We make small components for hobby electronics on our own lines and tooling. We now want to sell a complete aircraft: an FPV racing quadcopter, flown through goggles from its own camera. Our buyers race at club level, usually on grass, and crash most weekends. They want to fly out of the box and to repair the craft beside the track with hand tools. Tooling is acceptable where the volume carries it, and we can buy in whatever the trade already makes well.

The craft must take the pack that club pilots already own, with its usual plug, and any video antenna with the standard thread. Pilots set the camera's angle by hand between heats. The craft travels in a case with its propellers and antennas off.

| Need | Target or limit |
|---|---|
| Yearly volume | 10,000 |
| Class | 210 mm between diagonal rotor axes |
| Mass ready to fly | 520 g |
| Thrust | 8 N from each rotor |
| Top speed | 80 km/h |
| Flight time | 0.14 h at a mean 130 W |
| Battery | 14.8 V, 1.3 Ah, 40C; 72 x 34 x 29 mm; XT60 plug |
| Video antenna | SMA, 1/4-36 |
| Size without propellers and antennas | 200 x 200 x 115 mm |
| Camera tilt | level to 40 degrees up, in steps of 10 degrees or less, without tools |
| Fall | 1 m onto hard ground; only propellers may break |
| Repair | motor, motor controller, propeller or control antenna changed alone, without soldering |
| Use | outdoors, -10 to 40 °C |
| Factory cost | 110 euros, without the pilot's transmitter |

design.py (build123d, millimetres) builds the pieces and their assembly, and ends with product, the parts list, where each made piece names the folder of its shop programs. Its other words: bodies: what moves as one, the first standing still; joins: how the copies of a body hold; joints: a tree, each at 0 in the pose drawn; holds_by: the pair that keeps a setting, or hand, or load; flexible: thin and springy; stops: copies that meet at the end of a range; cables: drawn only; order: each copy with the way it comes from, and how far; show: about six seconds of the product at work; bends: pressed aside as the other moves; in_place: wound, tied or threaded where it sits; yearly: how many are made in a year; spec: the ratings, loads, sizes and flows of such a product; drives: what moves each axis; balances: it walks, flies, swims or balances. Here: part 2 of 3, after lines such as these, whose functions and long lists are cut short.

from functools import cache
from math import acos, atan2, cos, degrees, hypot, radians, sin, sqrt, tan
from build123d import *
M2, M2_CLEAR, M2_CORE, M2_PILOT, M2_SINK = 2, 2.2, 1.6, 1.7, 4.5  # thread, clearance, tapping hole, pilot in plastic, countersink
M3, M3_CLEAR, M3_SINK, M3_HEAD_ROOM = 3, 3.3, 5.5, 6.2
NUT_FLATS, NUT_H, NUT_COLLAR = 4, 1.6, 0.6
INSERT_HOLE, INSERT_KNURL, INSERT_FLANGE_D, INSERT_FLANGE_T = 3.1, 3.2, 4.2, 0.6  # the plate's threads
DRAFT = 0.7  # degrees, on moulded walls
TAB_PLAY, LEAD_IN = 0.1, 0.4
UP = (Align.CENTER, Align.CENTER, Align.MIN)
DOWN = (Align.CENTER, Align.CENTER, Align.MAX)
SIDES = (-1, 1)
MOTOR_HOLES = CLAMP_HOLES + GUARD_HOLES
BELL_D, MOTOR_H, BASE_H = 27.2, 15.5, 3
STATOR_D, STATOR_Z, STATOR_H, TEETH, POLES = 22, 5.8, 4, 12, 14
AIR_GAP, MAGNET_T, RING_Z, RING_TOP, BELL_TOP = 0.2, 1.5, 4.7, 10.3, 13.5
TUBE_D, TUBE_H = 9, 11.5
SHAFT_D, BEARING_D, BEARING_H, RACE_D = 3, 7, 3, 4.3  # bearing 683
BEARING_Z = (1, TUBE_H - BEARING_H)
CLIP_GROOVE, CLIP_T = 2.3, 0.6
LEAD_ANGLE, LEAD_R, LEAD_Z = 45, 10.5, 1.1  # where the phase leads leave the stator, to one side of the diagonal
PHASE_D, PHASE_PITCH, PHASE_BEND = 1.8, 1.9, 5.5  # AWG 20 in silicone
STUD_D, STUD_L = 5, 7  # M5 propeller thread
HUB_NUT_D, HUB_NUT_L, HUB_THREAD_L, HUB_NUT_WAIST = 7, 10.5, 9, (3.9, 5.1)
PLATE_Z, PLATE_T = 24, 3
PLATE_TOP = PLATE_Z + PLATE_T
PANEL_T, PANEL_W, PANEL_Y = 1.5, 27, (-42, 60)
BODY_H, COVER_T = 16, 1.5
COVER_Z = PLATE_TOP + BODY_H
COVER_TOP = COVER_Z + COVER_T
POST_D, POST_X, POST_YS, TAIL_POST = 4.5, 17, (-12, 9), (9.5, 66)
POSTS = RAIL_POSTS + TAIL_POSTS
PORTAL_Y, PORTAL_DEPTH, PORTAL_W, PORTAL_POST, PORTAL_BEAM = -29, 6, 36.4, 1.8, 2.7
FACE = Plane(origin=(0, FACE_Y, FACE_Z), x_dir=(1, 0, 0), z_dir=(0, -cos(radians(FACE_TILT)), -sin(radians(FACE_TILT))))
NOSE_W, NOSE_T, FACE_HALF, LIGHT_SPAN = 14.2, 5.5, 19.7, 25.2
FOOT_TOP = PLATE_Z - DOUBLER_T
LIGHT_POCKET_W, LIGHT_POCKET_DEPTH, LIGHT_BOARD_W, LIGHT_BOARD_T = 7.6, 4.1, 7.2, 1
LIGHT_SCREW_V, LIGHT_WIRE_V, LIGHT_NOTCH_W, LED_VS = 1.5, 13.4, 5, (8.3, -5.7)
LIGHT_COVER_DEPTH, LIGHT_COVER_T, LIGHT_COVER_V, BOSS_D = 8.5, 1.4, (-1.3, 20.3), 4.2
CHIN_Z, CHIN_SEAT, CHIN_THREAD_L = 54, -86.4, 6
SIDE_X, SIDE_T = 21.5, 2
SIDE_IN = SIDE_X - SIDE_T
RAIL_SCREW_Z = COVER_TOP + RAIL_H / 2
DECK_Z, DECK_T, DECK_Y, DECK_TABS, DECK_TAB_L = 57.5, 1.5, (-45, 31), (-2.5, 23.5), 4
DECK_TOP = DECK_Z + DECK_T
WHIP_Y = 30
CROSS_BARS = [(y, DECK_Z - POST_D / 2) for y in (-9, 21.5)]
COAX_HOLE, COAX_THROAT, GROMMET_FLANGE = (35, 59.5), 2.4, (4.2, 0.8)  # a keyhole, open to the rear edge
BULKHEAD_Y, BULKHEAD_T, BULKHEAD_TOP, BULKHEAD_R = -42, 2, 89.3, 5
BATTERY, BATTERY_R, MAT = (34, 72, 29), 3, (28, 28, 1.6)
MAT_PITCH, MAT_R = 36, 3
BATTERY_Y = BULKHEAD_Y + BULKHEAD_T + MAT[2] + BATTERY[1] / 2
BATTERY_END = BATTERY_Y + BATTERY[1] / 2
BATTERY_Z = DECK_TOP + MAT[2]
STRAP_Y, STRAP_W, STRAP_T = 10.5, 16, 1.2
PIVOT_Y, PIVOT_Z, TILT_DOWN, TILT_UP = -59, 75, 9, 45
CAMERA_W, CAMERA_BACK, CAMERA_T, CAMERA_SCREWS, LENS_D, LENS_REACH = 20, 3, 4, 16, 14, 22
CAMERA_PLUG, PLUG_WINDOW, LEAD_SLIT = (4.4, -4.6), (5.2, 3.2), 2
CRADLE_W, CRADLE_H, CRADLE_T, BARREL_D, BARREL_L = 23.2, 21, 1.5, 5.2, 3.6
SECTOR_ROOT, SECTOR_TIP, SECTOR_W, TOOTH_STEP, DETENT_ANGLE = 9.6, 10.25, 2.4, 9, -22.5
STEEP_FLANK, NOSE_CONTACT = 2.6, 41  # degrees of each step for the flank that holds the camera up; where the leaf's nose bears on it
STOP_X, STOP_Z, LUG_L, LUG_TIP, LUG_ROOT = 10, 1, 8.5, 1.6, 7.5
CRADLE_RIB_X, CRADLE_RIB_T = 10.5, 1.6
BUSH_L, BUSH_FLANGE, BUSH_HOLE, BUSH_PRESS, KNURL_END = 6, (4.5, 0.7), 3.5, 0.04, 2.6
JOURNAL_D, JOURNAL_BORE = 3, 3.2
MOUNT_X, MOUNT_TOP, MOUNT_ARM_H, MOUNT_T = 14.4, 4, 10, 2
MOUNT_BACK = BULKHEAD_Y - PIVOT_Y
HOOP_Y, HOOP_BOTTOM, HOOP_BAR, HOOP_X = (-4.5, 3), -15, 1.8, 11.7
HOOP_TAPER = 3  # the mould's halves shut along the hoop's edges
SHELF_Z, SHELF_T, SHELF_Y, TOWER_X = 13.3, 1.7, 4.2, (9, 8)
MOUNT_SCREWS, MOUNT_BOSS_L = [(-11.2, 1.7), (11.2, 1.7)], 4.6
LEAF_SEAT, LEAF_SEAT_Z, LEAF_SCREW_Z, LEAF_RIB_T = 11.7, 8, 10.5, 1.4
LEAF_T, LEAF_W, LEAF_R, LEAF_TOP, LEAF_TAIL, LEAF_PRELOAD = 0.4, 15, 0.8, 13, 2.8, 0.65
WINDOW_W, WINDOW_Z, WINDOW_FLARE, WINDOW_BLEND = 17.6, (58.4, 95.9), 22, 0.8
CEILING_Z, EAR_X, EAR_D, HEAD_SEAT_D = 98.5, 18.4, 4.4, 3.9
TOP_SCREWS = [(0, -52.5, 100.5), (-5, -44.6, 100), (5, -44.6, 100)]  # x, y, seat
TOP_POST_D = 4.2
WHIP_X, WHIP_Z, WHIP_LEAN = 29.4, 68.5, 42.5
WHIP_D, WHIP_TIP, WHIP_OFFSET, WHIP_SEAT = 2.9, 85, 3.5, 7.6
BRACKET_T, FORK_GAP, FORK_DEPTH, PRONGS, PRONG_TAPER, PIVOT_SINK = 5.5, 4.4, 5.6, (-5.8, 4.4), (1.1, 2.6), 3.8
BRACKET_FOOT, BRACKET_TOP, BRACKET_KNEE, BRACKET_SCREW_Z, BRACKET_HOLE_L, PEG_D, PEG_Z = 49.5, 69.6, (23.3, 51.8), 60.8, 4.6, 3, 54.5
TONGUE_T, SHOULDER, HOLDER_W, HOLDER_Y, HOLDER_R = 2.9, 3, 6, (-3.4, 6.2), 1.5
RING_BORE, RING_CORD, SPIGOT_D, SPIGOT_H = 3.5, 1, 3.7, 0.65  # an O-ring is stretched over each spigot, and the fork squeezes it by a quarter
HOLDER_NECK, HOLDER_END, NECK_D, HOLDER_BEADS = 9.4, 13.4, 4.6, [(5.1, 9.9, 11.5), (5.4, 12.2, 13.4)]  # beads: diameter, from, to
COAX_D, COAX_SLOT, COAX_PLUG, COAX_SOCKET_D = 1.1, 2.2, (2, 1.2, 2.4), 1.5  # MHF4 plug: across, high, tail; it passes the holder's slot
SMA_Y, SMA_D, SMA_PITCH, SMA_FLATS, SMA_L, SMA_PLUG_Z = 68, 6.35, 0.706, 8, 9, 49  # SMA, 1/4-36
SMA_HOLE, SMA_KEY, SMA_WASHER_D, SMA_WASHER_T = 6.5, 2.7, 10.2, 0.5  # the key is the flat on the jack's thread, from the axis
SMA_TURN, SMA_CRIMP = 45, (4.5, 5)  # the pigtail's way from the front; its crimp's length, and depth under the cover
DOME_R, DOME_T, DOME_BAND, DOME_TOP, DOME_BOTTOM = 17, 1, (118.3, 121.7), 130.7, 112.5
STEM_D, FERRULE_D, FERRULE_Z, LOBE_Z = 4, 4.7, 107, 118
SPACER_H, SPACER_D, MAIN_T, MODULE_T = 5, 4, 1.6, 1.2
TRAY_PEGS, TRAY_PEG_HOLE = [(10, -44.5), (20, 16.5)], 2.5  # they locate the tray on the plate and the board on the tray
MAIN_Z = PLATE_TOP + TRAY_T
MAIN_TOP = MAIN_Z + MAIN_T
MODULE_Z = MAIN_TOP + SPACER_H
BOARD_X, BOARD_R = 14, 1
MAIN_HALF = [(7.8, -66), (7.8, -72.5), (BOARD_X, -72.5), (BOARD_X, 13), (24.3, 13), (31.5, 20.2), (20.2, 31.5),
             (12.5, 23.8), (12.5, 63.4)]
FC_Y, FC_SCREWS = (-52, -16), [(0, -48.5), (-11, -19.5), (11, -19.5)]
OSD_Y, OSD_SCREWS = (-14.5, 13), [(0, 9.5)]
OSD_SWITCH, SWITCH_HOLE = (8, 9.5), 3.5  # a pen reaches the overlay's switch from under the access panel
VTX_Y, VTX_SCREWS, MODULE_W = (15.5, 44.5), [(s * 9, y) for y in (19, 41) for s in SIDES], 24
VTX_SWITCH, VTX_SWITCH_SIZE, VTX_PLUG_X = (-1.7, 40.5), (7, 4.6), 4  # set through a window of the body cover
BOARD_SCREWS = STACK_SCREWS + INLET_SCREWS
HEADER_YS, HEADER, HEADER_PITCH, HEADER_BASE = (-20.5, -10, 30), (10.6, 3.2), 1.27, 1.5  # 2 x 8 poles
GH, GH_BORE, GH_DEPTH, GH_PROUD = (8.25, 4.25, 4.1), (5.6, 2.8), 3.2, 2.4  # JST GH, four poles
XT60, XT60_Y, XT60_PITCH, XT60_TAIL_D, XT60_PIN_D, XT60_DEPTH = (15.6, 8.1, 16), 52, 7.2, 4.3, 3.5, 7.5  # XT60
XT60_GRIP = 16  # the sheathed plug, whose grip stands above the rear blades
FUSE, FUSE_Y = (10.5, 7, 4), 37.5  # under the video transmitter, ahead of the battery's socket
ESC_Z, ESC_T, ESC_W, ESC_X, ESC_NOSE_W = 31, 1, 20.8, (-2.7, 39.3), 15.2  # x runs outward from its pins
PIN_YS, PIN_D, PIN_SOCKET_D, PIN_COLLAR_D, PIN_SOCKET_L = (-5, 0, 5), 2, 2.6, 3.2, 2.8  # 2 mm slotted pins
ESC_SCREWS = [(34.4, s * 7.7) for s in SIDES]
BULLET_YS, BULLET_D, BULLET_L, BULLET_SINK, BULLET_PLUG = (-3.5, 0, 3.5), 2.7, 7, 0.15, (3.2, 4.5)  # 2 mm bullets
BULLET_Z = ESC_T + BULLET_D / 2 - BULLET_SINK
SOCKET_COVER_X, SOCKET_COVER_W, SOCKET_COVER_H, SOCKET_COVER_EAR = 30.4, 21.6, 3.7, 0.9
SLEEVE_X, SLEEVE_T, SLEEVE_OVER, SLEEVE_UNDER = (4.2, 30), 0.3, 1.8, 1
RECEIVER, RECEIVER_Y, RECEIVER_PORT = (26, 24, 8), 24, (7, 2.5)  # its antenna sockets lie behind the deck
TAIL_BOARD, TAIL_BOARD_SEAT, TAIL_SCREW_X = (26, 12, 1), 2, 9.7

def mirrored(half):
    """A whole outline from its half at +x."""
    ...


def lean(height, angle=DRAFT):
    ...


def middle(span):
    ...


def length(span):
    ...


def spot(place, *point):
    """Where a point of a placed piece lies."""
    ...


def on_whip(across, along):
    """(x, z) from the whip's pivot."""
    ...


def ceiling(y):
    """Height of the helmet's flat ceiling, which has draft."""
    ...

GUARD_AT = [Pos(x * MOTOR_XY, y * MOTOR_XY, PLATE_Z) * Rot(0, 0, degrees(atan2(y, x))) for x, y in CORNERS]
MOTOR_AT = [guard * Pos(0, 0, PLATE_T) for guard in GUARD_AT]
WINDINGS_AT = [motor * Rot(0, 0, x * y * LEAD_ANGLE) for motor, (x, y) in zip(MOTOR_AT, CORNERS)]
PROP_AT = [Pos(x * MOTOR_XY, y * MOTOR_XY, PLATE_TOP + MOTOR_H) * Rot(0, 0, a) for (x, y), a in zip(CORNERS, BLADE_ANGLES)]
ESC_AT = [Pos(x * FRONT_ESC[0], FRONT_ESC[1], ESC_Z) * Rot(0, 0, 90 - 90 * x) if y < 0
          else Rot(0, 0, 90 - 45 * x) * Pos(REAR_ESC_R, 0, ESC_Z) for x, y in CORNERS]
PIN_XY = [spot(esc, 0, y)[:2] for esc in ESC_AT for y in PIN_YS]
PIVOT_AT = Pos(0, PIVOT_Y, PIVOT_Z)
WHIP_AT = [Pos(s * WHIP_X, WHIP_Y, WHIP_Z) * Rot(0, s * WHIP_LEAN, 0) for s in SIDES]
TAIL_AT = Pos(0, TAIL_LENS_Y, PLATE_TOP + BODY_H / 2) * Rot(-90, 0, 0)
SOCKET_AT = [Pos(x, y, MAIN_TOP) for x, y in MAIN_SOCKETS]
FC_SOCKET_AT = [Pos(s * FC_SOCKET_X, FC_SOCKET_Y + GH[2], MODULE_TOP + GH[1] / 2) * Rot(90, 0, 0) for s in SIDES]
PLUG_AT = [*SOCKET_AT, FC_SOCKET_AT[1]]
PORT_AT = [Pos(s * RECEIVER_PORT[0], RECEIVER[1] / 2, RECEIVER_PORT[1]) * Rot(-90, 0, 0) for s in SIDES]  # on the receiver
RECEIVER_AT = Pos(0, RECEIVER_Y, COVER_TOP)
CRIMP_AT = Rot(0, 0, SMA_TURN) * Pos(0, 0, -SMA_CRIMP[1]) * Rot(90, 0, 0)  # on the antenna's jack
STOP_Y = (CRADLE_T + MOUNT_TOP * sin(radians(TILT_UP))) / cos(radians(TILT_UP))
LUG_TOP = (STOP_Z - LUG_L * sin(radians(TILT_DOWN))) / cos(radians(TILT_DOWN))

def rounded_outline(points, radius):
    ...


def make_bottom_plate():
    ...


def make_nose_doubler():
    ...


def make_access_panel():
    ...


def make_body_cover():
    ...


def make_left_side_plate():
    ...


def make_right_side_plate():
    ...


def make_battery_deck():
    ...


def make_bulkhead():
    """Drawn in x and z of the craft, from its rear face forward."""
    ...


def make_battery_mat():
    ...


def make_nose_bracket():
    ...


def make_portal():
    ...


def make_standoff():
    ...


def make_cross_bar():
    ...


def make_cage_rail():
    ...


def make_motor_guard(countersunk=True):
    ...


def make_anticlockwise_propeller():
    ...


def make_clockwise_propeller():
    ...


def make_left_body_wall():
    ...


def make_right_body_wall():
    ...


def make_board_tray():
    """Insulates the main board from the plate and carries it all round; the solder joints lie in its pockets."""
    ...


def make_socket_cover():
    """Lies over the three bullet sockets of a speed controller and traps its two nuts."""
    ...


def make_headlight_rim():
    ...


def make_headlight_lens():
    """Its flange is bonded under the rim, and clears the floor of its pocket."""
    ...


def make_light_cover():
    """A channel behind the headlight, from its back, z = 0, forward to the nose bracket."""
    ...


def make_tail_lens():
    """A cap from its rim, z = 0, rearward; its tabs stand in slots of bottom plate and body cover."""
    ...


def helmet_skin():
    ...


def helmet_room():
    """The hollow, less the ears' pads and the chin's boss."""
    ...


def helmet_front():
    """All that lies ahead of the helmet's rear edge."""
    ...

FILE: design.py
@cache
def helmet_window():
    """It widens to the front, most at the top, where the shell lies flat."""
    with BuildPart() as window:
        for y in (-64, -90):
            top = WINDOW_Z[1] + lean(-66.5 - y, WINDOW_FLARE)
            bottom = WINDOW_Z[0] - lean(-85 - y, 3)
            with BuildSketch(Plane.XZ.offset(-y)):
                with Locations((0, (top + bottom) / 2)):
                    SlotOverall(top - bottom, WINDOW_W + 2 * lean(-77 - y, 2), rotation=90)
        loft()
    return window.part


def make_helmet():
    with BuildPart() as helmet:
        add(helmet_skin())
        with Locations(PIVOT_AT):
            Cylinder(EAR_D / 2, 2 * EAR_X, rotation=(0, 90, 0))
        add(helmet_room(), mode=Mode.SUBTRACT)
        add(helmet_front(), mode=Mode.INTERSECT)
        add(helmet_window(), mode=Mode.SUBTRACT)
        fillet(helmet.faces().sort_by(SortBy.AREA)[-1].inner_wires().sort_by(SortBy.LENGTH)[-1].edges(), WINDOW_BLEND)
        with Locations(PIVOT_AT * Rot(0, 90, 0)):
            Hole(M2_CLEAR / 2)
        with Locations(*TOP_SCREWS, Pos(0, CHIN_SEAT, CHIN_Z) * Rot(90, 0, 0)):
            Cylinder(HEAD_SEAT_D / 2, 3, align=UP, mode=Mode.SUBTRACT)
            Cylinder(M2_CLEAR / 2, 7, align=DOWN, mode=Mode.SUBTRACT)
    return helmet.part


# ================================================================ camera mount; the tilt axis is x
def mount_opening(front, back):
    """The room inside the hoop, between two values of y."""
    with BuildPart() as opening:
        floor, high = HOOP_BOTTOM + HOOP_BAR, MOUNT_TOP - HOOP_BOTTOM - HOOP_BAR
        with BuildSketch(Plane.XZ.offset(-back)) as front_view:
            Polygon(*mirrored([(HOOP_X, floor), (HOOP_X + lean(high), MOUNT_TOP)]), align=None)
            fillet(front_view.vertices().group_by(Axis.Y)[0], 0.8)
        extrude(amount=back - front)
    return opening.part


def mount_tower(front, top):
    """The tapered block from which back plate and shelf are cut."""
    with BuildPart() as tower:
        with BuildSketch(Plane.XZ.offset(-MOUNT_BACK)):
            Polygon(*mirrored([(TOWER_X[0], MOUNT_TOP), (TOWER_X[1], SHELF_Z + SHELF_T)]), align=None)
        extrude(amount=MOUNT_BACK - front)
        split(bisect_by=Plane.XY.offset(top), keep=Keep.BOTTOM)
    return tower.part


def make_camera_mount():
    top_plane, wall_y = Plane.XY.offset(MOUNT_TOP), MOUNT_BACK - MOUNT_T
    with BuildPart() as mount:
        with BuildSketch(top_plane):  # the hoop round the camera
            with Locations((0, middle(HOOP_Y))):
                RectangleRounded(2 * MOUNT_X, length(HOOP_Y), 1)
        extrude(amount=HOOP_BOTTOM - MOUNT_TOP, taper=DRAFT)
        chamfer(mount.edges().group_by(Axis.Z)[0], 0.6)
        with BuildSketch(Plane.YZ):
            with Locations((middle(HOOP_Y), MOUNT_TOP)):
                Trapezoid(length(HOOP_Y), MOUNT_TOP - HOOP_BOTTOM, 90 - HOOP_TAPER, rotation=180, align=(Align.CENTER, Align.MIN))
        extrude(amount=MOUNT_X, both=True, mode=Mode.INTERSECT)
        add(mount_opening(HOOP_Y[0] - 1, HOOP_Y[1] + 1), mode=Mode.SUBTRACT)
        with BuildSketch(top_plane):  # arms and back plate
            Polygon(*mirrored([(MOUNT_X - MOUNT_T, wall_y + lean(SHELF_Z - MOUNT_TOP)), (MOUNT_X - MOUNT_T, 0), (MOUNT_X, 0), (MOUNT_X, MOUNT_BACK + 1)]), align=None)
        extrude(amount=MOUNT_ARM_H, dir=(0, 0, -1), taper=DRAFT)
        split(bisect_by=Plane.XZ.offset(-MOUNT_BACK))
        with BuildPart(mode=Mode.ADD):
            add(mount_tower(SHELF_Y, SHELF_Z + SHELF_T))
            with BuildSketch(Plane.YZ):
                Polygon((0, MOUNT_TOP), (wall_y + lean(SHELF_Z - MOUNT_TOP), MOUNT_TOP), (wall_y, SHELF_Z), (0, SHELF_Z), align=None)
            extrude(amount=MOUNT_X, both=True, mode=Mode.SUBTRACT)
        with BuildSketch(Plane.XY.offset(SHELF_Z)):  # the detent leaf's seat: a boss between two ribs
            for x, wide in ((0, BOSS_D), *[(s * (LEAF_W - LEAF_RIB_T) / 2, LEAF_RIB_T) for s in SIDES]):
                with Locations((x, LEAF_SEAT - lean(SHELF_Z - LEAF_SCREW_Z))):
                    Rectangle(wide, MOUNT_BACK - LEAF_SEAT - 1, align=(Align.CENTER, Align.MIN))
        extrude(amount=LEAF_SEAT_Z - SHELF_Z, taper=DRAFT)
        with BuildSketch(top_plane):  # bosses for the screws from the bulkhead
            with Locations(*[(x, MOUNT_BACK - MOUNT_BOSS_L) for x, _ in MOUNT_SCREWS]):
                Rectangle(BOSS_D, MOUNT_BOSS_L - 1, align=(Align.CENTER, Align.MIN))
        extrude(amount=2 * (MOUNT_SCREWS[0][1] - MOUNT_TOP), taper=DRAFT)
        with Locations(*[(s * (STOP_X + 1.5), STOP_Y + 1.6, STOP_Z) for s in SIDES]):  # tilt stops
            Box(3, 3.2, MOUNT_TOP - STOP_Z, align=UP)
        x, y, _ = TOP_SCREWS[-1]
        with BuildSketch(Plane.XY.offset(SHELF_Z + SHELF_T)):  # a rib between the rear posts
            with Locations((0, y - PIVOT_Y)):
                Rectangle(2 * x, 1.4)
        extrude(amount=ceiling(y) - PIVOT_Z - SHELF_Z - SHELF_T - 0.5, taper=DRAFT)
        for x, y, _ in TOP_SCREWS:
            high = ceiling(y) - PIVOT_Z - SHELF_Z - SHELF_T
            with Locations((x, y - PIVOT_Y, SHELF_Z + SHELF_T)):
                Cone(TOP_POST_D / 2, TOP_POST_D / 2 - lean(high), high, align=UP)
                with Locations((0, 0, high)):
                    Hole(M2_PILOT / 2, 5.5)
        with Locations(*[Pos(s * MOUNT_X, 0) * Rot(0, s * 90, 0) for s in SIDES]):
            CounterBoreHole(BUSH_HOLE / 2, BUSH_FLANGE[0] / 2 + TAB_PLAY, BUSH_FLANGE[1] - TAB_PLAY, BUSH_L)
        with Locations(*[Pos(x, MOUNT_BACK, z) * Rot(-90, 0, 0) for x, z in [*MOUNT_SCREWS, (0, LEAF_SCREW_Z)]]):
            Hole(M2_PILOT / 2, MOUNT_BOSS_L + 1)
    return mount.part


def make_pivot_bush():
    """From the face of its flange down: a knurl that is pressed into the mount, and the journal on which the cradle turns."""
    flange, knurl, journal = BUSH_FLANGE[0] / 2, (BUSH_HOLE + BUSH_PRESS) / 2, JOURNAL_D / 2
    with BuildPart() as bush:
        with BuildSketch(Plane.XZ):
            Polygon((0, 0), (flange, 0), (flange, -BUSH_FLANGE[1]), (knurl, -BUSH_FLANGE[1]), (knurl, knurl - journal - KNURL_END), (journal, -KNURL_END),
                    (journal, LEAD_IN - BUSH_L), (journal - 0.8 * LEAD_IN, -BUSH_L), (0, -BUSH_L), align=None)
        revolve(axis=Axis.Z)
        Hole(M2 / 2)
    return bush.part


def make_tilt_cradle():
    first, steps = DETENT_ANGLE - TILT_DOWN - TOOTH_STEP / 2, round((TILT_UP + TILT_DOWN) / TOOTH_STEP) + 1
    teeth = [((SECTOR_ROOT if k % 2 else SECTOR_TIP), radians(first + k // 2 * TOOTH_STEP + k % 2 * STEEP_FLANK)) for k in range(2 * steps + 1)]
    teeth = [(r * cos(a), r * sin(a)) for r, a in teeth]
    rear = Plane.XZ.offset(-CRADLE_T).reverse()
    with BuildPart() as cradle:
        with BuildSketch(Plane.XZ):
            RectangleRounded(CRADLE_W, CRADLE_H, 2)
            with Locations(CAMERA_PLUG):
                RectangleRounded(*PLUG_WINDOW, 0.5, mode=Mode.SUBTRACT)  # for the camera's plug; its lead is laid in through the slit
                Rectangle(LEAD_SLIT, CRADLE_H, align=(Align.CENTER, Align.MAX), mode=Mode.SUBTRACT)
        extrude(amount=-CRADLE_T)
        with BuildSketch(Plane.XZ):
            with GridLocations(CAMERA_SCREWS, CAMERA_SCREWS, 2, 2):
                Circle(BOSS_D / 2)
        extrude(amount=CAMERA_BACK, taper=1)
        with BuildSketch(Plane.XZ):  # ribs from boss to boss, in front of the stops
            with GridLocations(2 * CRADLE_RIB_X, 0, 2, 1):
                Rectangle(CRADLE_RIB_T, CAMERA_SCREWS + 1)
        extrude(amount=CAMERA_BACK - 0.3, taper=1)
        with Locations(*[(s * (CRADLE_W - BARREL_L) / 2, 0) for s in SIDES]):
            Cylinder(BARREL_D / 2, BARREL_L, rotation=(0, 90, 0))
        with BuildSketch(Plane.YZ):  # toothed sector
            Polygon((CRADLE_T, teeth[0][1] - 0.5), *teeth, (CRADLE_T, teeth[-1][1] + 0.5), align=None)
        sector = extrude(amount=SECTOR_W, both=True, mode=Mode.PRIVATE)
        with BuildSketch(rear):
            Rectangle(SECTOR_W, CRADLE_H)
        add(sector & extrude(amount=SECTOR_TIP, taper=1, mode=Mode.PRIVATE))
        for s in SIDES:  # stop lugs, as gussets
            for y, high, grow in ((LUG_L, LUG_TIP, 0), (CRADLE_T, LUG_ROOT, lean(LUG_L - CRADLE_T))):
                with BuildSketch(Plane.XZ.offset(-y)):
                    with Locations((s * CRADLE_RIB_X, LUG_TOP + grow)):
                        Rectangle(CRADLE_RIB_T + 2 * grow, high, align=(Align.CENTER, Align.MAX))
            loft()
        with Locations(*[Pos(s * CRADLE_W / 2, 0) * Rot(0, s * 90, 0) for s in SIDES]):
            CounterSinkHole(JOURNAL_BORE / 2, JOURNAL_BORE / 2 + LEAD_IN, BARREL_L, 90)
        with Locations(Plane.XZ):
            with GridLocations(CAMERA_SCREWS, CAMERA_SCREWS, 2, 2):
                Hole(M2_PILOT / 2)
    return cradle.part


def leaf_line():
    """(y, z) of the corners of the detent leaf's middle line: top, root of the vee, nose, tail. The vee is square and points at the tilt axis."""
    reach = SECTOR_TIP + (LEAF_R + LEAF_T) * cos(radians(NOSE_CONTACT)) - LEAF_PRELOAD - (LEAF_R + LEAF_T / 2) * sqrt(2)
    nose, y = Rot(DETENT_ANGLE, 0, 0) * Pos(0, reach), LEAF_SEAT - LEAF_T / 2
    _, nose_y, nose_z = nose.position
    return [(y, LEAF_TOP), (y, nose_z + lean(y - nose_y, 45 + DETENT_ANGLE)), (nose_y, nose_z), spot(nose * Rot(-45, 0, 0), 0, LEAF_TAIL)[1:]]


def make_detent_leaf():
    """Drawn unloaded, so that its nose reaches into the sector by the preload."""
    with BuildPart() as leaf:
        with BuildSketch(Plane.YZ):
            with BuildLine():
                FilletPolyline(*leaf_line(), radius=LEAF_R + LEAF_T / 2)
            trace(line_width=LEAF_T)
        extrude(amount=LEAF_W / 2, both=True)
        with Locations(Pos(0, LEAF_SEAT, LEAF_SCREW_Z) * Rot(90, 0, 0)):
            Hole(M2_CLEAR / 2)
    return leaf.part


# ================================================================ whip mounts; the origin is on the pivot
def make_antenna_bracket(drilled=True):
    foot, r, gap = SIDE_X - WHIP_X, BRACKET_T / 2, FORK_GAP / 2
    with BuildPart() as bracket:
        with BuildSketch(Plane.XZ):
            Polygon((foot, BRACKET_FOOT - WHIP_Z), (BRACKET_KNEE[0] - WHIP_X, BRACKET_KNEE[1] - WHIP_Z),
                    on_whip(PRONGS[1], -r), on_whip(PRONGS[1], 0), on_whip(gap + LEAD_IN, 0), on_whip(gap, -LEAD_IN), on_whip(gap, -FORK_DEPTH),
                    on_whip(-gap, -FORK_DEPTH), on_whip(-gap, -LEAD_IN), on_whip(-gap - LEAD_IN, 0), on_whip(PRONGS[0], 0), (foot, BRACKET_TOP - WHIP_Z), align=None)
        extrude(amount=r, both=True)
        with Locations(Rot(0, WHIP_LEAN + 90, 0)):  # the prongs' round ends, which lead the rings in
            add(turned((0, PRONGS[0]), (r - PRONG_TAPER[0], PRONGS[0]), (r, PRONGS[0] + PRONG_TAPER[1]), (r, -gap - LEAD_IN), (r - LEAD_IN, -gap), (0, -gap)))
            add(turned((0, gap), (r - LEAD_IN, gap), (r, gap + LEAD_IN), (r, PRONGS[1] - 1), (r - 0.6, PRONGS[1]), (0, PRONGS[1])))
            if drilled:
                Cylinder(M2_PILOT / 2, 1 - PRONGS[0], align=DOWN, mode=Mode.SUBTRACT)
                with Locations((0, 0, PRONGS[1])):
                    CounterSinkHole(M2_CLEAR / 2, PIVOT_SINK / 2, PRONGS[1], 90)
        with Locations(Pos(foot, 0, PEG_Z - WHIP_Z) * Rot(0, -90, 0)):
            add(turned((0, 0), (PEG_D / 2, 0), (PEG_D / 2, SIDE_T - LEAD_IN), (PEG_D / 2 - LEAD_IN, SIDE_T), (0, SIDE_T)))
        with Locations(Pos(foot, 0, BRACKET_SCREW_Z - WHIP_Z) * Rot(0, -90, 0)):
            Hole(M2_PILOT / 2, BRACKET_HOLE_L)
    return bracket.part


def coax_slot(reach):
    """Opens the holder to the rear under the whip's seat, so that the lead has a way out when the whip lies back."""
    with BuildPart() as slot:
        with BuildSketch(Plane.XZ.offset(-BRACKET_T / 2).reverse()):
            with Locations((0, -(WHIP_SEAT + SHOULDER - 1) / 2)):
                Rectangle(COAX_SLOT, WHIP_SEAT - SHOULDER + 1)
        extrude(amount=reach, taper=-DRAFT)
    return slot.part


def make_antenna_holder():
    """z runs up the whip, x along the pivot."""
    front, neck = HOLDER_Y[0], 2 * (HOLDER_Y[1] - WHIP_OFFSET)
    with BuildPart() as holder:
        with BuildSketch(Plane.XY.offset(SHOULDER)):
            with Locations((0, middle(HOLDER_Y))):
                RectangleRounded(HOLDER_W, length(HOLDER_Y), HOLDER_R)
        with BuildSketch(Plane.XY.offset(HOLDER_NECK)):
            with Locations((0, WHIP_OFFSET)):
                RectangleRounded(neck, neck, 2.4)
        loft()
        with BuildSketch(Plane.YZ):  # the front is scooped out
            with BuildLine():
                scoop = RadiusArc((front, SHOULDER + 0.7), (WHIP_OFFSET - neck / 2 - 0.3, HOLDER_NECK), -6)
                Polyline(scoop @ 1, (front, HOLDER_NECK), scoop @ 0)
            make_face()
        extrude(amount=HOLDER_W, both=True, mode=Mode.SUBTRACT)
        with BuildSketch(Plane.YZ):
            Circle(BRACKET_T / 2)
            Rectangle(BRACKET_T, SHOULDER, align=(Align.CENTER, Align.MIN))
        extrude(amount=TONGUE_T / 2, both=True)
        with Locations(Rot(0, 90, 0)):
            Cylinder(SPIGOT_D / 2, TONGUE_T + 2 * SPIGOT_H)
            Hole(M2_CLEAR / 2)
        for d, low, high in ((NECK_D, HOLDER_NECK, HOLDER_END), *HOLDER_BEADS):
            with Locations((0, WHIP_OFFSET, low)):
                Cylinder(d / 2, high - low, align=UP)
        with Locations((0, WHIP_OFFSET, WHIP_SEAT)):
            seat, deep = WHIP_D / 2 + 0.02, HOLDER_END - WHIP_SEAT
            Cone(seat, seat + lean(deep), deep, align=UP, mode=Mode.SUBTRACT)
        add(coax_slot(HOLDER_W), mode=Mode.SUBTRACT)
    return holder.part


# ================================================================ circuit boards, bare
def make_main_board():
    with BuildPart() as board:
        extrude(rounded_outline(mirrored(MAIN_HALF), BOARD_R), amount=MAIN_T, dir=(0, 0, 1))
        with Locations(*BOARD_SCREWS):
            Hole(M2_CLEAR / 2)
        with Locations(*TRAY_PEGS):
            Hole(TRAY_PEG_HOLE / 2)
        with Locations(*PIN_XY):
            Hole(PIN_SOCKET_D / 2 + 0.05)
        with Locations(*[(s * XT60_PITCH / 2, XT60_Y) for s in SIDES]):
            Hole(XT60_TAIL_D / 2 + 0.1)
        with Locations(OSD_SWITCH):
            Hole(SWITCH_HOLE / 2)
    return board.part


def module_board(width, span, screws):
    with BuildPart() as board:
        with BuildSketch():
            with Locations((0, middle(span))):
                RectangleRounded(width, length(span), BOARD_R)
        extrude(amount=MODULE_T)
        with Locations(*screws):
            Hole(M2_CLEAR / 2)
    return board.part


def make_flight_controller():
    return module_board(2 * BOARD_X, FC_Y, FC_SCREWS)


def make_overlay_board():
    return module_board(MODULE_W, OSD_Y, OSD_SCREWS)


def make_speed_controller():
    half = [(ESC_X[0], ESC_NOSE_W / 2), (1, ESC_NOSE_W / 2), (SLEEVE_X[0] - 0.5, ESC_W / 2), (ESC_X[1], ESC_W / 2)]
    with BuildPart() as board:
        extrude(rounded_outline(half + [(x, -y) for x, y in reversed(half)], BOARD_R), amount=ESC_T, dir=(0, 0, 1))
        with Locations(*ESC_SCREWS):
            Hole(M2_CLEAR / 2)
        with Locations(*[(0, y) for y in PIN_YS]):
            Hole(PIN_D / 2 + 0.05)
    return board.part


def make_headlight_board():
    with BuildPart() as board:
        with BuildSketch():
            SlotCenterToCenter(LIGHT_SPAN, LIGHT_BOARD_W, rotation=90)
        extrude(amount=LIGHT_BOARD_T)
        with Locations((0, LIGHT_SCREW_V)):
            Hole(M2_CLEAR / 2)
    return board.part


def make_tail_light_board():
    with BuildPart() as board:
        with BuildSketch():
            RectangleRounded(*TAIL_BOARD[:2], BOARD_R)
        extrude(amount=TAIL_BOARD[2])
        with Locations(*[(s * TAIL_SCREW_X, 0) for s in SIDES]):
            Hole(M2_CLEAR / 2)
    return board.part


# ================================================================ bought: the motor, from its mounting face up
def turned(*profile):
    """A solid of revolution from (radius, z) points."""
    with BuildPart() as part:
        with BuildSketch(Plane.XZ):
            Polygon(*profile, align=None)
        revolve(axis=Axis.Z)
    return part.part


def tube(outside, inside, high, z=0):
    return turned((inside / 2, z), (outside / 2, z), (outside / 2, z + high), (inside / 2, z + high))


def make_motor_base():
    rim = BELL_D / 2 - 0.3
    with BuildPart() as base:
        with BuildSketch():
            Rectangle(BELL_D, 5.4)
            Rectangle(5.4, BELL_D)
            Circle(6.5)
            Circle(rim, mode=Mode.INTERSECT)
        extrude(amount=BASE_H)
        add(tube(2 * rim, 2 * rim - 2.4, RING_Z - 0.3 - BASE_H, BASE_H))
        Cylinder(TUBE_D / 2, TUBE_H, align=UP)
        with Locations(*MOTOR_HOLES):
            Hole(M3 / 2)
        Hole(BEARING_D / 2 - 0.5)
        Cylinder(BEARING_D / 2, BEARING_Z[0] + BEARING_H, align=UP, mode=Mode.SUBTRACT)
        with Locations((0, 0, TUBE_H)):
            Hole(BEARING_D / 2, BEARING_H)
    return base.part


def make_motor_stator():
    with BuildPart() as stator:
        with BuildSketch(Plane.XY.offset(STATOR_Z)):
            Circle(STATOR_D / 2)
            Circle(STATOR_D / 2 - 0.7, mode=Mode.SUBTRACT)
            with PolarLocations(STATOR_D / 2, TEETH, 180 / TEETH):
                Rectangle(3, 1.2, mode=Mode.SUBTRACT)
            with PolarLocations(8, TEETH):
                Rectangle(5.2, 1.6)
            Circle(5.8)
            Circle(TUBE_D / 2, mode=Mode.SUBTRACT)
        extrude(amount=STATOR_H)
    return stator.part


def make_motor_windings():
    """Twelve coils, the ring of wire that joins them, and the splice to the three leads."""
    with BuildPart() as windings:
        with PolarLocations(0, TEETH):
            with BuildPart(mode=Mode.PRIVATE) as coil:
                with BuildSketch(Plane.YZ.offset(6.3)):
                    with Locations((0, STATOR_Z + STATOR_H / 2)):
                        RectangleRounded(3.2, STATOR_H + 2.8, 1.4)
                        Rectangle(1.6, STATOR_H, mode=Mode.SUBTRACT)
                extrude(amount=3.8)
            add(coil.part)
        add(tube(15, 12, 0.8, STATOR_Z - 1.8))
        with Locations((-LEAD_R, 0, LEAD_Z - 1)):
            Box(3.4, 3 * PHASE_PITCH, STATOR_Z - LEAD_Z - 0.5, align=(Align.MIN, Align.CENTER, Align.MIN))
    return windings.part


def make_motor_magnets():
    """Fourteen magnets in their bed of resin."""
    inner = STATOR_D + 2 * AIR_GAP
    with BuildPart() as magnets:
        add(tube(inner + 2 * MAGNET_T, inner, STATOR_H + 1, STATOR_Z - 0.5))
        with PolarLocations(inner / 2, POLES):
            Box(2 * MAGNET_T - 0.6, 0.9, 2 * MOTOR_H, mode=Mode.SUBTRACT)
    return magnets.part


def make_motor_ring():
    return tube(BELL_D, STATOR_D + 2 * (AIR_GAP + MAGNET_T), RING_TOP - RING_Z, RING_Z)


def make_motor_bell():
    r, top = BELL_D / 2, MOTOR_H + STUD_L
    with BuildPart() as bell:
        add(turned((SHAFT_D / 2, TUBE_H), (RACE_D / 2, TUBE_H), (3, 12.2), (9.8, 12.2), (r - 1.2, RING_TOP), (r, RING_TOP), (r, RING_TOP + 0.7),
                   (10, BELL_TOP), (4.6, BELL_TOP), (4.6, MOTOR_H), (STUD_D / 2, MOTOR_H), (STUD_D / 2, top - 0.5), (STUD_D / 2 - 0.5, top), (0, top),
                   (0, MOTOR_H), (SHAFT_D / 2, MOTOR_H)))
        with BuildSketch(Plane.XY.offset(RING_TOP)) as windows:
            Circle(r - 1.1)
            Circle(5.8, mode=Mode.SUBTRACT)
            with PolarLocations(r / 2, 6):
                Rectangle(r, 2.4, mode=Mode.SUBTRACT)
            fillet(windows.vertices(), 0.8)
        extrude(amount=BELL_TOP - RING_TOP, mode=Mode.SUBTRACT)
        with Locations(*[(0, s * 5, BELL_TOP) for s in SIDES]):  # spanner flats
            Box(8, 2, 3, align=UP, mode=Mode.SUBTRACT)
    return bell.part


def make_motor_shaft():
    r, groove = SHAFT_D / 2, BEARING_Z[0] - CLIP_T
    return turned((0, -0.4), (r, -0.4), (r, groove), (CLIP_GROOVE / 2, groove), (CLIP_GROOVE / 2, BEARING_Z[0]), (r, BEARING_Z[0]), (r, MOTOR_H), (0, MOTOR_H))


def make_motor_clip():
    with BuildPart() as clip:
        add(tube(5.6, CLIP_GROOVE, CLIP_T, BEARING_Z[0] - CLIP_T))
        Box(3, 1.9, 3, align=(Align.MIN, Align.CENTER, Align.CENTER), mode=Mode.SUBTRACT)
    return clip.part


def make_bearing_outer_ring():
    return tube(BEARING_D, RACE_D + 0.2, BEARING_H - 0.1, 0.05)


def make_bearing_inner_ring():
    return tube(RACE_D, SHAFT_D, BEARING_H)


def make_hub_nut(bored=True):
    """A blind brass insert; its waist holds it against the thrust, its flutes against the torque."""
    r, (low, high) = HUB_NUT_D / 2, HUB_NUT_WAIST
    bore = [(0, HUB_THREAD_L), (STUD_D / 2, HUB_THREAD_L), (STUD_D / 2, 0)] if bored else [(0, 0)]
    with BuildPart() as nut:
        add(turned(*bore, (r, 0), (r, low - 0.4), (r - 0.4, low), (r - 0.4, high), (r, high + 0.4), (r, HUB_NUT_L - 1.4), (r - 1, HUB_NUT_L), (0, HUB_NUT_L)))
        with BuildSketch(Plane.XY.offset(low)):
            with PolarLocations(r + 0.3, 12):
                Circle(0.6)
        extrude(amount=HUB_NUT_L, mode=Mode.SUBTRACT)
    return nut.part


# ================================================================ bought: camera, radio, antennas, battery
def make_camera():
    """Sensor board and lens holder; it looks along z from the back of its board."""
    with BuildPart() as camera:
        with BuildSketch():
            RectangleRounded(CAMERA_W, CAMERA_W, 1.5)
            with GridLocations(CAMERA_SCREWS, CAMERA_SCREWS, 2, 2):
                Circle(M2_CLEAR / 2, mode=Mode.SUBTRACT)
        extrude(amount=CAMERA_T)
        add(tube(14.8, 12, 7, CAMERA_T))  # M12 x 0.5 lens mount
        with Locations(CAMERA_PLUG):
            Box(4.4, 2.4, CAMERA_BACK - 0.3, align=DOWN)
    return camera.part


def make_lens_barrel():
    front = LENS_REACH - CAMERA_BACK
    return turned((0, CAMERA_T + 1), (6, CAMERA_T + 1), (6, front - 5), (LENS_D / 2, front - 5), (LENS_D / 2, front - 0.6), (LENS_D / 2 - 0.6, front),
                  (5.5, front), (4.4, front - 0.9), (4.4, front - 2), (0, front - 2))


def make_lens_glass():
    front = LENS_REACH - CAMERA_BACK
    with BuildPart() as glass:
        with BuildSketch(Plane.XZ):
            with BuildLine():
                Polyline((0, front - 0.2), (0, front - 2), (4.4, front - 2), (4.4, front - 1.3))
                TangentArc((0, front - 0.2), (4.4, front - 1.3), tangent=(1, 0))
            make_face()
        revolve(axis=Axis.Z)
    return glass.part


def make_video_transmitter():
    with BuildPart() as transmitter:
        add(module_board(MODULE_W, VTX_Y, VTX_SCREWS))
        with Locations((0, middle(VTX_Y), MODULE_T)):
            Box(20, 14, 2.6, align=UP)  # screening can
        with Locations((VTX_PLUG_X, VTX_SWITCH[1], MODULE_T)):
            Box(2.6, 2.6, 2.2, align=UP)  # U.FL plug
        with Locations((*VTX_SWITCH, MODULE_T)):
            Box(*VTX_SWITCH_SIZE, 2.2, align=UP)  # channel switches
    return transmitter.part


def make_receiver():
    with BuildPart() as receiver:
        Box(*RECEIVER, align=UP)
        fillet(receiver.edges().filter_by(Axis.Z), 1.5)
        chamfer(receiver.edges().group_by(Axis.Z)[-1], 0.6)
        with Locations(*PORT_AT):
            Cylinder(COAX_SOCKET_D / 2, COAX_PLUG[1] - 0.4, align=UP)  # MHF4 sockets
    return receiver.part


def make_coax_plug():
    """z = 0 is the face that it is pushed against; its lead leaves along -y."""
    across, high, tail = COAX_PLUG
    with BuildPart() as plug:
        Cylinder(across / 2, high, align=UP)
        Box(high + 0.2, tail, high, align=(Align.CENTER, Align.MAX, Align.MIN))
        Cylinder(COAX_SOCKET_D / 2, high - 0.3, align=UP, mode=Mode.SUBTRACT)
    return plug.part


def make_whip():
    r, tip = WHIP_D / 2, WHIP_TIP
    return turned((0, WHIP_SEAT), (r, WHIP_SEAT), (r, tip - 2.4), (r + 0.2, tip - 2.2), (r + 0.2, tip - 0.9), (r - 0.1, tip - 0.7), (r - 0.3, tip), (0, tip))


def hexagon(flats, high, z=0):
    with BuildPart() as part:
        with BuildSketch(Plane.XY.offset(z)):
            RegularPolygon(flats / 2, 6, major_radius=False)
        extrude(amount=high)
    return part.part


def make_sma_jack():
    """z = 0 is the underside of the body cover."""
    with BuildPart() as jack:
        add(hexagon(SMA_FLATS, 2, -2))
        with BuildSketch():
            Circle(SMA_D / 2)
            split(bisect_by=Plane.XZ.offset(-SMA_KEY))
        extrude(amount=COVER_T + SMA_L)
        Cylinder(2.6, 7, align=DOWN)
        with Locations(CRIMP_AT):
            Cylinder(1.4, SMA_CRIMP[0], align=UP)  # the pigtail's crimp
    return jack.part


def make_sma_nut():
    with BuildPart() as nut:
        add(hexagon(SMA_FLATS, 1.8))
        Hole(SMA_D / 2)
    return nut.part


def make_sma_plug():
    with BuildPart() as plug:
        add(hexagon(SMA_FLATS, 7.5, SMA_PLUG_Z))
        add(turned((0, SMA_PLUG_Z + 7.5), (2.9, SMA_PLUG_Z + 7.5), (2.6, SMA_PLUG_Z + 12), (0, SMA_PLUG_Z + 12)))
        with Locations((0, 0, COVER_TOP + SMA_L)):
            Cylinder(SMA_D / 2, SMA_L, align=DOWN, mode=Mode.SUBTRACT)
    return plug.part


def make_antenna_stem():
    return turned((0, SMA_PLUG_Z + 12), (STEM_D / 2, SMA_PLUG_Z + 12), (STEM_D / 2, FERRULE_Z), (0, FERRULE_Z))


def make_cloverleaf():
    """The ferrule, with three slanted wire lobes on it."""
    with BuildPart() as element:
        add(turned((0, FERRULE_Z), (FERRULE_D / 2, FERRULE_Z), (FERRULE_D / 2, LOBE_Z), (1.6, LOBE_Z), (1.6, LOBE_Z + 6), (0, LOBE_Z + 6)))
        with PolarLocations(7.4, 3):
            with Locations((0, 0, LOBE_Z + 4.6)):
                Torus(6.4, 0.4, rotation=(35, 0, 0))
    return element.part


def make_antenna_cap():
    """A dome with a flat top, set back from its rim by a ledge."""
    r, z = DOME_R, DOME_BAND[1]
    with BuildPart() as cap:
        with BuildSketch(Plane.XZ):
            with BuildLine():
                Polyline((10, DOME_TOP), (0, DOME_TOP), (0, DOME_TOP - DOME_T), (9.6, DOME_TOP - DOME_T), (r - 2.3, z + 2), (r - DOME_T, z + 1.6), (r - DOME_T, z),
                         (r, z), (r, z + 2.1), (r - 0.4, z + 2.6), (r - 1.5, z + 2.9))
                RadiusArc((r - 1.5, z + 2.9), (10, DOME_TOP), -r)
            make_face()
        revolve(axis=Axis.Z)
    return cap.part


def make_antenna_ring():
    return tube(2 * DOME_R, 2 * (DOME_R - DOME_T), length(DOME_BAND), DOME_BAND[0])


def make_antenna_cup():
    r, z = DOME_R, DOME_BAND[0]
    return turned((FERRULE_D / 2, DOME_BOTTOM), (4.9, DOME_BOTTOM), (6.6, z - 2.7), (r - 1.8, z - 2.4), (r, z - 0.4), (r, z), (r - DOME_T, z), (r - 2.2, z - 1.4),
                  (FERRULE_D / 2, z - 1.7))

def make_battery():
    with BuildPart() as battery:
        Box(*BATTERY, align=UP)
        fillet(battery.edges().filter_by(Axis.Y), BATTERY_R)
        chamfer(battery.faces().filter_by(Axis.Y).edges(), 1)
    return battery.part


def make_balance_plug():
    with BuildPart() as plug:
        Box(14.8, 4, 7.5, align=(Align.CENTER, Align.MIN, Align.MIN))  # JST XH, five poles
    return plug.part


def make_battery_strap():
    """Round the battery and the deck; z = 0 is the deck's underside."""
    high = BATTERY_Z + BATTERY[2] - DECK_Z
    with BuildPart() as strap:
        with BuildSketch(Plane.XZ, mode=Mode.PRIVATE) as inside:
            Rectangle(BATTERY[0], high, align=(Align.CENTER, Align.MIN))
            fillet(inside.vertices().group_by(Axis.Y)[-1], BATTERY_R)
        with BuildSketch(Plane.XZ):
            offset(inside.sketch_local, amount=STRAP_T)
            add(inside.sketch_local, mode=Mode.SUBTRACT)
        extrude(amount=STRAP_W / 2, both=True)
    return strap.part


# ================================================================ bought: plugs and sleeves
def xt60_outline(less):
    with BuildSketch() as outline:
        Rectangle(XT60[0] - 2 * less, XT60[1] - 2 * less)
        chamfer(outline.vertices().group_by(Axis.X)[-1], 2.4 - 0.6 * less)  # the key
    return outline.sketch


def make_power_socket():
    floor = XT60[2] - XT60_DEPTH
    with BuildPart() as socket:
        extrude(xt60_outline(0), amount=XT60[2])
        with BuildSketch(Plane.XY.offset(floor)):
            add(xt60_outline(0.9))
        extrude(amount=XT60_DEPTH, mode=Mode.SUBTRACT)
        with GridLocations(XT60_PITCH, 0, 2, 1):
            Cylinder(XT60_PIN_D / 2, XT60[2] - 1, align=UP)
            Cylinder(XT60_TAIL_D / 2, MAIN_T + 0.6, align=DOWN)
    return socket.part


def make_battery_plug():
    with BuildPart() as plug:
        extrude(xt60_outline(0), amount=XT60_GRIP)
        extrude(xt60_outline(0.9), amount=0.2 - XT60_DEPTH)
        with GridLocations(XT60_PITCH, 0, 2, 1):
            Cylinder(XT60_PIN_D / 2, XT60_DEPTH, align=DOWN, mode=Mode.SUBTRACT)
    return plug.part


def make_inlet_fuse():
    with BuildPart() as fuse:
        Box(*FUSE, align=UP)
    return fuse.part


def header_pins(z, long, side=0.4):
    with BuildPart() as pins:
        with Locations((0, 0, z)):
            with GridLocations(HEADER_PITCH, HEADER_PITCH, 8, 2):
                Box(side, side, long, align=DOWN)
    return pins.part


def make_module_socket():
    with BuildPart() as socket:
        Box(*HEADER, SPACER_H - HEADER_BASE, align=UP)
        add(header_pins(SPACER_H - HEADER_BASE, 2.8, side=0.37), mode=Mode.SUBTRACT)  # its springs grip the pins
    return socket.part


def make_module_header():
    with BuildPart() as header:
        Box(*HEADER, HEADER_BASE, align=DOWN)
        add(header_pins(-HEADER_BASE, 2.5))
    return header.part


def signal_plug_nose(tight=0):
    with BuildSketch() as nose:
        Rectangle(GH_BORE[0] + tight, GH_BORE[1] + tight)
        with Locations((0, GH_BORE[1] / 2)):
            Rectangle(2, 0.8)  # the key
    return nose.sketch


def make_signal_socket():
    with BuildPart() as socket:
        Box(*GH, align=UP)
        with BuildSketch(Plane.XY.offset(GH[2])):
            add(signal_plug_nose())
        extrude(amount=-GH_DEPTH, mode=Mode.SUBTRACT)
    return socket.part


def make_signal_plug():
    with BuildPart() as plug:
        with BuildSketch(Plane.XY.offset(GH[2] - GH_DEPTH)):
            add(signal_plug_nose(tight=0.04))
        extrude(amount=GH_DEPTH)
        with Locations((0, 0, GH[2])):
            Box(GH_BORE[0] + 0.8, GH_BORE[1] + 0.8, GH_PROUD, align=UP)
    return plug.part


def make_slotted_pin():
    """z = 0 is the speed controller's underside."""
    r, long = PIN_D / 2, PIN_SOCKET_L - 0.1
    with BuildPart() as pin:
        add(turned((0, -long), (r - 0.3, -long), (r, 0.3 - long), (r, ESC_T), (1.5, ESC_T), (1.2, ESC_T + 0.6), (0, ESC_T + 0.8)))
        with Locations((0, 0, -long)):
            Box(0.3, PIN_D, long - 0.6, align=UP, mode=Mode.SUBTRACT)
    return pin.part


def make_pin_socket():
    high = ESC_Z - MAIN_TOP
    tail = high - PIN_SOCKET_L
    return turned((PIN_D / 2, tail), (PIN_SOCKET_D / 2, tail), (PIN_SOCKET_D / 2, 0), (PIN_COLLAR_D / 2, 0), (PIN_COLLAR_D / 2, high), (PIN_D / 2, high))


def make_bullet_socket():
    """Along x, with its mouth at the origin and a flat to solder it by."""
    with BuildPart() as socket:
        with BuildSketch(Plane.YZ):
            Circle(BULLET_D / 2)
            split(bisect_by=Plane.XZ.offset(BULLET_D / 2 - BULLET_SINK), keep=Keep.BOTTOM)
        extrude(amount=-BULLET_L)
        with Locations(Rot(0, 90, 0)):
            Hole(PIN_D / 2, BULLET_L - 1)
    return socket.part


def make_bullet_plug():
    r, (d, long) = PIN_D / 2, BULLET_PLUG
    return turned((0, 1.5 - BULLET_L), (r - 0.3, 1.5 - BULLET_L), (r, 1.8 - BULLET_L), (r, 0), (d / 2, 0), (d / 2, long - 1.5), (1, long), (0, long))


def make_controller_sleeve():
    """Heat-shrink tube, humped over the board's parts; it rises toward the socket cover."""
    with BuildPart() as sleeve:
        for grow, mode in ((SLEEVE_T, Mode.ADD), (0, Mode.SUBTRACT)):
            sections = []
            for x, over in ((SLEEVE_X[0], SLEEVE_OVER), (SLEEVE_X[1] - 5, SLEEVE_OVER), (SLEEVE_X[1], SOCKET_COVER_H - 2 * SLEEVE_T)):
                with BuildSketch(Plane.YZ.offset(x), mode=Mode.PRIVATE) as section:
                    with Locations((0, -SLEEVE_UNDER - grow)):
                        Rectangle(ESC_W + 2 * grow, SLEEVE_UNDER + ESC_T + over + 2 * grow, align=(Align.CENTER, Align.MIN))
                    fillet(section.vertices().group_by(Axis.Y)[-1], 1.6 + grow)
                    fillet(section.vertices().group_by(Axis.Y)[0], SLEEVE_UNDER + grow)
                sections.append(section.sketch)
            loft(sections, ruled=True, mode=mode)
    return sleeve.part


# ================================================================ bought: fasteners
def button_screw(long, d=M2, head=3.5, high=1.3):
    r = d / 2
    with BuildPart() as screw:
        with BuildSketch(Plane.XZ):
            with BuildLine():
                Polyline((0.8 * r, high), (0, high), (0, -long), (0.8 * r, -long), (r, 0.2 * r - long), (r, 0), (head / 2, 0), (head / 2, 0.2))
                ThreePointArc((head / 2, 0.2), (0.4 * head, 0.65 * high), (0.8 * r, high))
            make_face()
        revolve(axis=Axis.Z)
        add(hexagon(0.65 * d, high, 0.3), mode=Mode.SUBTRACT)
    return screw.part


def sunk_screw(long, d=M2, head=M2_SINK):
    with BuildPart() as screw:
        add(turned((0, 0), (0, -long), (0.4 * d, -long), (d / 2, 0.1 * d - long), (d / 2, (d - head) / 2), (head / 2, 0)))
        add(hexagon(0.65 * d, 0.4 * d, -0.4 * d), mode=Mode.SUBTRACT)
    return screw.part


def make_lock_nut():
    with BuildPart() as nut:
        add(hexagon(NUT_FLATS, NUT_H))
        with Locations((0, 0, NUT_H)):
            Cone(1.9, 1.6, NUT_COLLAR, align=UP)
        Hole(M2 / 2)
    return nut.part


def make_board_spacer():
    with BuildPart() as spacer:
        add(hexagon(SPACER_D, SPACER_H))
        Hole(M2 / 2)
    return spacer.part


def make_plate_insert():
    """From the top of its flange down; the straight knurl cuts its own way into the laminate."""
    teeth = 16
    with BuildPart() as insert:
        Cylinder(INSERT_FLANGE_D / 2, INSERT_FLANGE_T, align=DOWN)
        with BuildSketch():
            Polygon(*[spot(Rot(0, 0, 180 * k / teeth), INSERT_KNURL / 2 - 0.15 * (k % 2), 0)[:2] for k in range(2 * teeth)], align=None)
        extrude(amount=-PLATE_T)
        Hole(M2 / 2)
    return insert.part


def make_grommet():
    """z = 0 is the side plate's inner face."""
    bore, neck, (flange, lip) = 0.75, PEG_D / 2 + TAB_PLAY, GROMMET_FLANGE
    return turned((bore, -lip), (flange / 2 - 0.3, -lip), (flange / 2, 0), (neck, 0), (neck, SIDE_T), (flange / 2, SIDE_T), (flange / 2 - 0.3, SIDE_T + lip), (bore, SIDE_T + lip))


def make_friction_ring():
    with BuildPart() as ring:
        Torus((RING_BORE + RING_CORD) / 2, RING_CORD / 2)
    return ring.part


if __name__ == "__main__":
    FROM_BELOW, FROM_FRONT, FROM_REAR = Rot(180, 0, 0), Rot(90, 0, 0), Rot(-90, 0, 0)
    FROM_SIDE = {s: Rot(0, s * 90, 0) for s in SIDES}
    CAMERA_AT = PIVOT_AT * Pos(0, -CAMERA_BACK) * FROM_FRONT
    LIGHT_BOARD_AT = FACE.location * Pos(0, 0, -LIGHT_POCKET_DEPTH)
    TAIL_BOARD_AT = TAIL_AT * Pos(0, 0, TAIL_BOARD_SEAT - TAIL_BOARD[2])
    ANTENNA_AT = Pos(0, SMA_Y)
    BULLET_AT = [esc * Pos(ESC_X[1], y, BULLET_Z) for esc in ESC_AT for y in BULLET_YS]

    guard, hub_nut, mat = make_motor_guard(), make_hub_nut(), make_battery_mat()
    base, stator, windings, magnets = make_motor_base(), make_motor_stator(), make_motor_windings(), make_motor_magnets()
    ring, bell, shaft, clip = make_motor_ring(), make_motor_bell(), make_motor_shaft(), make_motor_clip()
    outer_ring, inner_ring = make_bearing_outer_ring(), make_bearing_inner_ring()
    anticlockwise, clockwise = make_anticlockwise_propeller(), make_clockwise_propeller()
    controller, sleeve, socket_cover = make_speed_controller(), make_controller_sleeve(), make_socket_cover()
    pin, pin_socket, bullet_socket, bullet_plug = make_slotted_pin(), make_pin_socket(), make_bullet_socket(), make_bullet_plug()
    module_socket, module_header = make_module_socket(), make_module_header()
    signal_socket, signal_plug = make_signal_socket(), make_signal_plug()
    standoff, cross_bar, rail = make_standoff(), make_cross_bar(), make_cage_rail()
    bracket, holder, whip, friction_ring = make_antenna_bracket(), make_antenna_holder(), make_whip(), make_friction_ring()
    spacer, stand, nut, grommet = make_board_spacer(), tube(SPACER_D, M2_CLEAR, ESC_Z - PLATE_TOP), make_lock_nut(), make_grommet()
    plate_insert, pivot_bush, coax_plug = make_plate_insert(), make_pivot_bush(), make_coax_plug()
    motor_screw, guard_screw, whip_screw = button_screw(6, M3, 5.7, 1.65), sunk_screw(8, M3, M3_SINK), sunk_screw(10, head=PIVOT_SINK)
    sunk = {long: sunk_screw(long) for long in (6, 8, 10, 12, 16)}
    button = {long: button_screw(long) for long in (4, 5, 6, 8, 10, 12)}

    assembly = Compound(children=[
        Pos(0, 0, PLATE_Z) * make_bottom_plate(),  # Bottom plate-1
        Pos(0, 0, FOOT_TOP) * make_nose_doubler(),  # Nose doubler-1
        Pos(0, 0, PLATE_Z - PANEL_T) * make_access_panel(),  # Access panel-1
        Pos(0, 0, PLATE_TOP) * make_board_tray(),  # Board tray-1
        Pos(0, 0, COVER_Z) * make_body_cover(),  # Body cover-1
        Pos(0, 0, COVER_Z) * make_left_body_wall(),  # Left body wall-1
        Pos(0, 0, COVER_Z) * make_right_body_wall(),  # Right body wall-1
        Pos(0, PORTAL_Y, PLATE_TOP) * make_portal(),  # Portal-1
        *[Pos(x, y, PLATE_TOP) * standoff for x, y in POSTS],  # Standoff
        *[Pos(s * POST_X, 0, RAIL_SCREW_Z) * rail for s in SIDES],  # Cage rail
        Plane.YZ.offset(SIDE_IN).location * make_left_side_plate(),  # Left side plate-1
        Rot(0, 0, 180) * Plane.YZ.offset(SIDE_IN).location * make_right_side_plate(),  # Right side plate-1
        *[Pos(-SIDE_IN, y, z) * FROM_SIDE[1] * cross_bar for y, z in CROSS_BARS],  # Cross bar
        Pos(0, 0, DECK_Z) * make_battery_deck(),  # Battery deck-1
        Pos(0, BULKHEAD_Y + BULKHEAD_T) * FROM_FRONT * make_bulkhead(),  # Bulkhead-1
        *[Pos(0, BATTERY_Y + s * MAT_PITCH / 2, DECK_TOP) * mat for s in SIDES],  # Battery mat
        Pos(0, BULKHEAD_Y + BULKHEAD_T, BATTERY_Z + BATTERY[2] / 2) * FROM_REAR * mat,  # Battery mat-3
        Pos(0, BATTERY_Y, BATTERY_Z) * make_battery(),  # Battery-1
        Pos(0, BATTERY_END, BATTERY_Z + 3) * make_balance_plug(),  # Balance plug-1
        Pos(0, XT60_Y, MAIN_TOP + XT60[2]) * make_battery_plug(),  # Battery plug-1
        Pos(0, STRAP_Y, DECK_Z) * make_battery_strap(),  # Battery strap-1
        Pos() * make_nose_bracket(),  # Nose bracket-1
        FACE.location * make_headlight_rim(),  # Headlight rim-1
        FACE.location * make_headlight_lens(),  # Headlight lens-1
        LIGHT_BOARD_AT * make_headlight_board(),  # Headlight board-1
        FACE.location * Pos(0, 0, -NOSE_T - LIGHT_COVER_DEPTH) * make_light_cover(),  # Light cover-1
        TAIL_AT * make_tail_lens(),  # Tail lens-1
        TAIL_BOARD_AT * make_tail_light_board(),  # Tail light board-1
        Pos() * make_helmet(),  # Helmet-1
        PIVOT_AT * make_camera_mount(),  # Camera mount-1
        PIVOT_AT * make_detent_leaf(),  # Detent leaf-1
        PIVOT_AT * make_tilt_cradle(),  # Tilt cradle-1
        CAMERA_AT * make_camera(),  # Camera-1
        CAMERA_AT * make_lens_barrel(),  # Camera lens barrel-1
        CAMERA_AT * make_lens_glass(),  # Camera lens glass-1
        *[at * guard for at in GUARD_AT],  # Motor guard
        *[at * base for at in MOTOR_AT[::2]],  # Motor base right-hand
        *[at * stator for at in WINDINGS_AT[::2]],  # Motor stator right-hand
        *[at * windings for at in WINDINGS_AT[::2]],  # Motor windings right-hand
        *[at * magnets for at in MOTOR_AT[::2]],  # Motor magnets right-hand
        *[at * ring for at in MOTOR_AT[::2]],  # Motor rotor ring right-hand
        *[at * bell for at in MOTOR_AT[::2]],  # Motor bell right-hand
        *[at * shaft for at in MOTOR_AT[::2]],  # Motor shaft right-hand
        *[at * clip for at in MOTOR_AT[::2]],  # Motor shaft clip right-hand
        *[at * Pos(0, 0, z) * outer_ring for at in MOTOR_AT[::2] for z in BEARING_Z],  # Motor bearing outer ring right-hand
        *[at * Pos(0, 0, z) * inner_ring for at in MOTOR_AT[::2] for z in BEARING_Z],  # Motor bearing inner ring right-hand
        *[at * base for at in MOTOR_AT[1::2]],  # Motor base left-hand
        *[at * stator for at in WINDINGS_AT[1::2]],  # Motor stator left-hand
        *[at * windings for at in WINDINGS_AT[1::2]],  # Motor windings left-hand
        *[at * magnets for at in MOTOR_AT[1::2]],  # Motor magnets left-hand
        *[at * ring for at in MOTOR_AT[1::2]],  # Motor rotor ring left-hand
        *[at * bell for at in MOTOR_AT[1::2]],  # Motor bell left-hand
        *[at * shaft for at in MOTOR_AT[1::2]],  # Motor shaft left-hand
        *[at * clip for at in MOTOR_AT[1::2]],  # Motor shaft clip left-hand
        *[at * Pos(0, 0, z) * outer_ring for at in MOTOR_AT[1::2] for z in BEARING_Z],  # Motor bearing outer ring left-hand
        *[at * Pos(0, 0, z) * inner_ring for at in MOTOR_AT[1::2] for z in BEARING_Z],  # Motor bearing inner ring left-hand
        *[at * anticlockwise for at in PROP_AT[::2]],  # Anticlockwise propeller
        *[at * clockwise for at in PROP_AT[1::2]],  # Clockwise propeller
        *[at * hub_nut for at in PROP_AT[::2]],  # Hub nut right-hand
        *[at * hub_nut for at in PROP_AT[1::2]],  # Hub nut left-hand
        *[at * controller for at in ESC_AT],  # Speed controller
        *[at * sleeve for at in ESC_AT],  # Controller sleeve
        *[at * Pos(0, 0, ESC_T) * socket_cover for at in ESC_AT],  # Socket cover
        *[Pos(x, y, ESC_Z) * pin for x, y in PIN_XY],  # Slotted pin
        *[Pos(x, y, MAIN_TOP) * pin_socket for x, y in PIN_XY],  # Pin socket
        *[at * bullet_socket for at in BULLET_AT],  # Bullet socket
        *[at * FROM_SIDE[1] * bullet_plug for at in BULLET_AT],  # Bullet plug
        Pos(0, 0, MAIN_Z) * make_main_board(),  # Main board-1
        Pos(0, 0, MODULE_Z) * make_flight_controller(),  # Flight controller-1
        Pos(0, 0, MODULE_Z) * make_overlay_board(),  # Overlay board-1
        Pos(0, 0, MODULE_Z) * make_video_transmitter(),  # Video transmitter-1
        RECEIVER_AT * make_receiver(),  # Receiver-1
        *[RECEIVER_AT * port * coax_plug for port in PORT_AT],  # Whip plug
        Pos(0, XT60_Y, MAIN_TOP) * make_power_socket(),  # Power socket-1
        Pos(0, FUSE_Y, MAIN_TOP) * make_inlet_fuse(),  # Inlet fuse-1
        *[Pos(0, y, MAIN_TOP) * module_socket for y in HEADER_YS],  # Module socket
        *[Pos(0, y, MODULE_Z) * module_header for y in HEADER_YS],  # Module header
        *[at * signal_socket for at in SOCKET_AT],  # Upright socket
        *[at * signal_socket for at in FC_SOCKET_AT],  # Side socket
        *[at * signal_plug for at in PLUG_AT],  # Signal plug
        *[Pos(s * WHIP_X, WHIP_Y, WHIP_Z) * Rot(0, 0, 90 - 90 * s) * bracket for s in SIDES],  # Antenna bracket
        *[at * holder for at in WHIP_AT],  # Antenna holder
        *[at * Pos(0, WHIP_OFFSET) * whip for at in WHIP_AT],  # Whip antenna
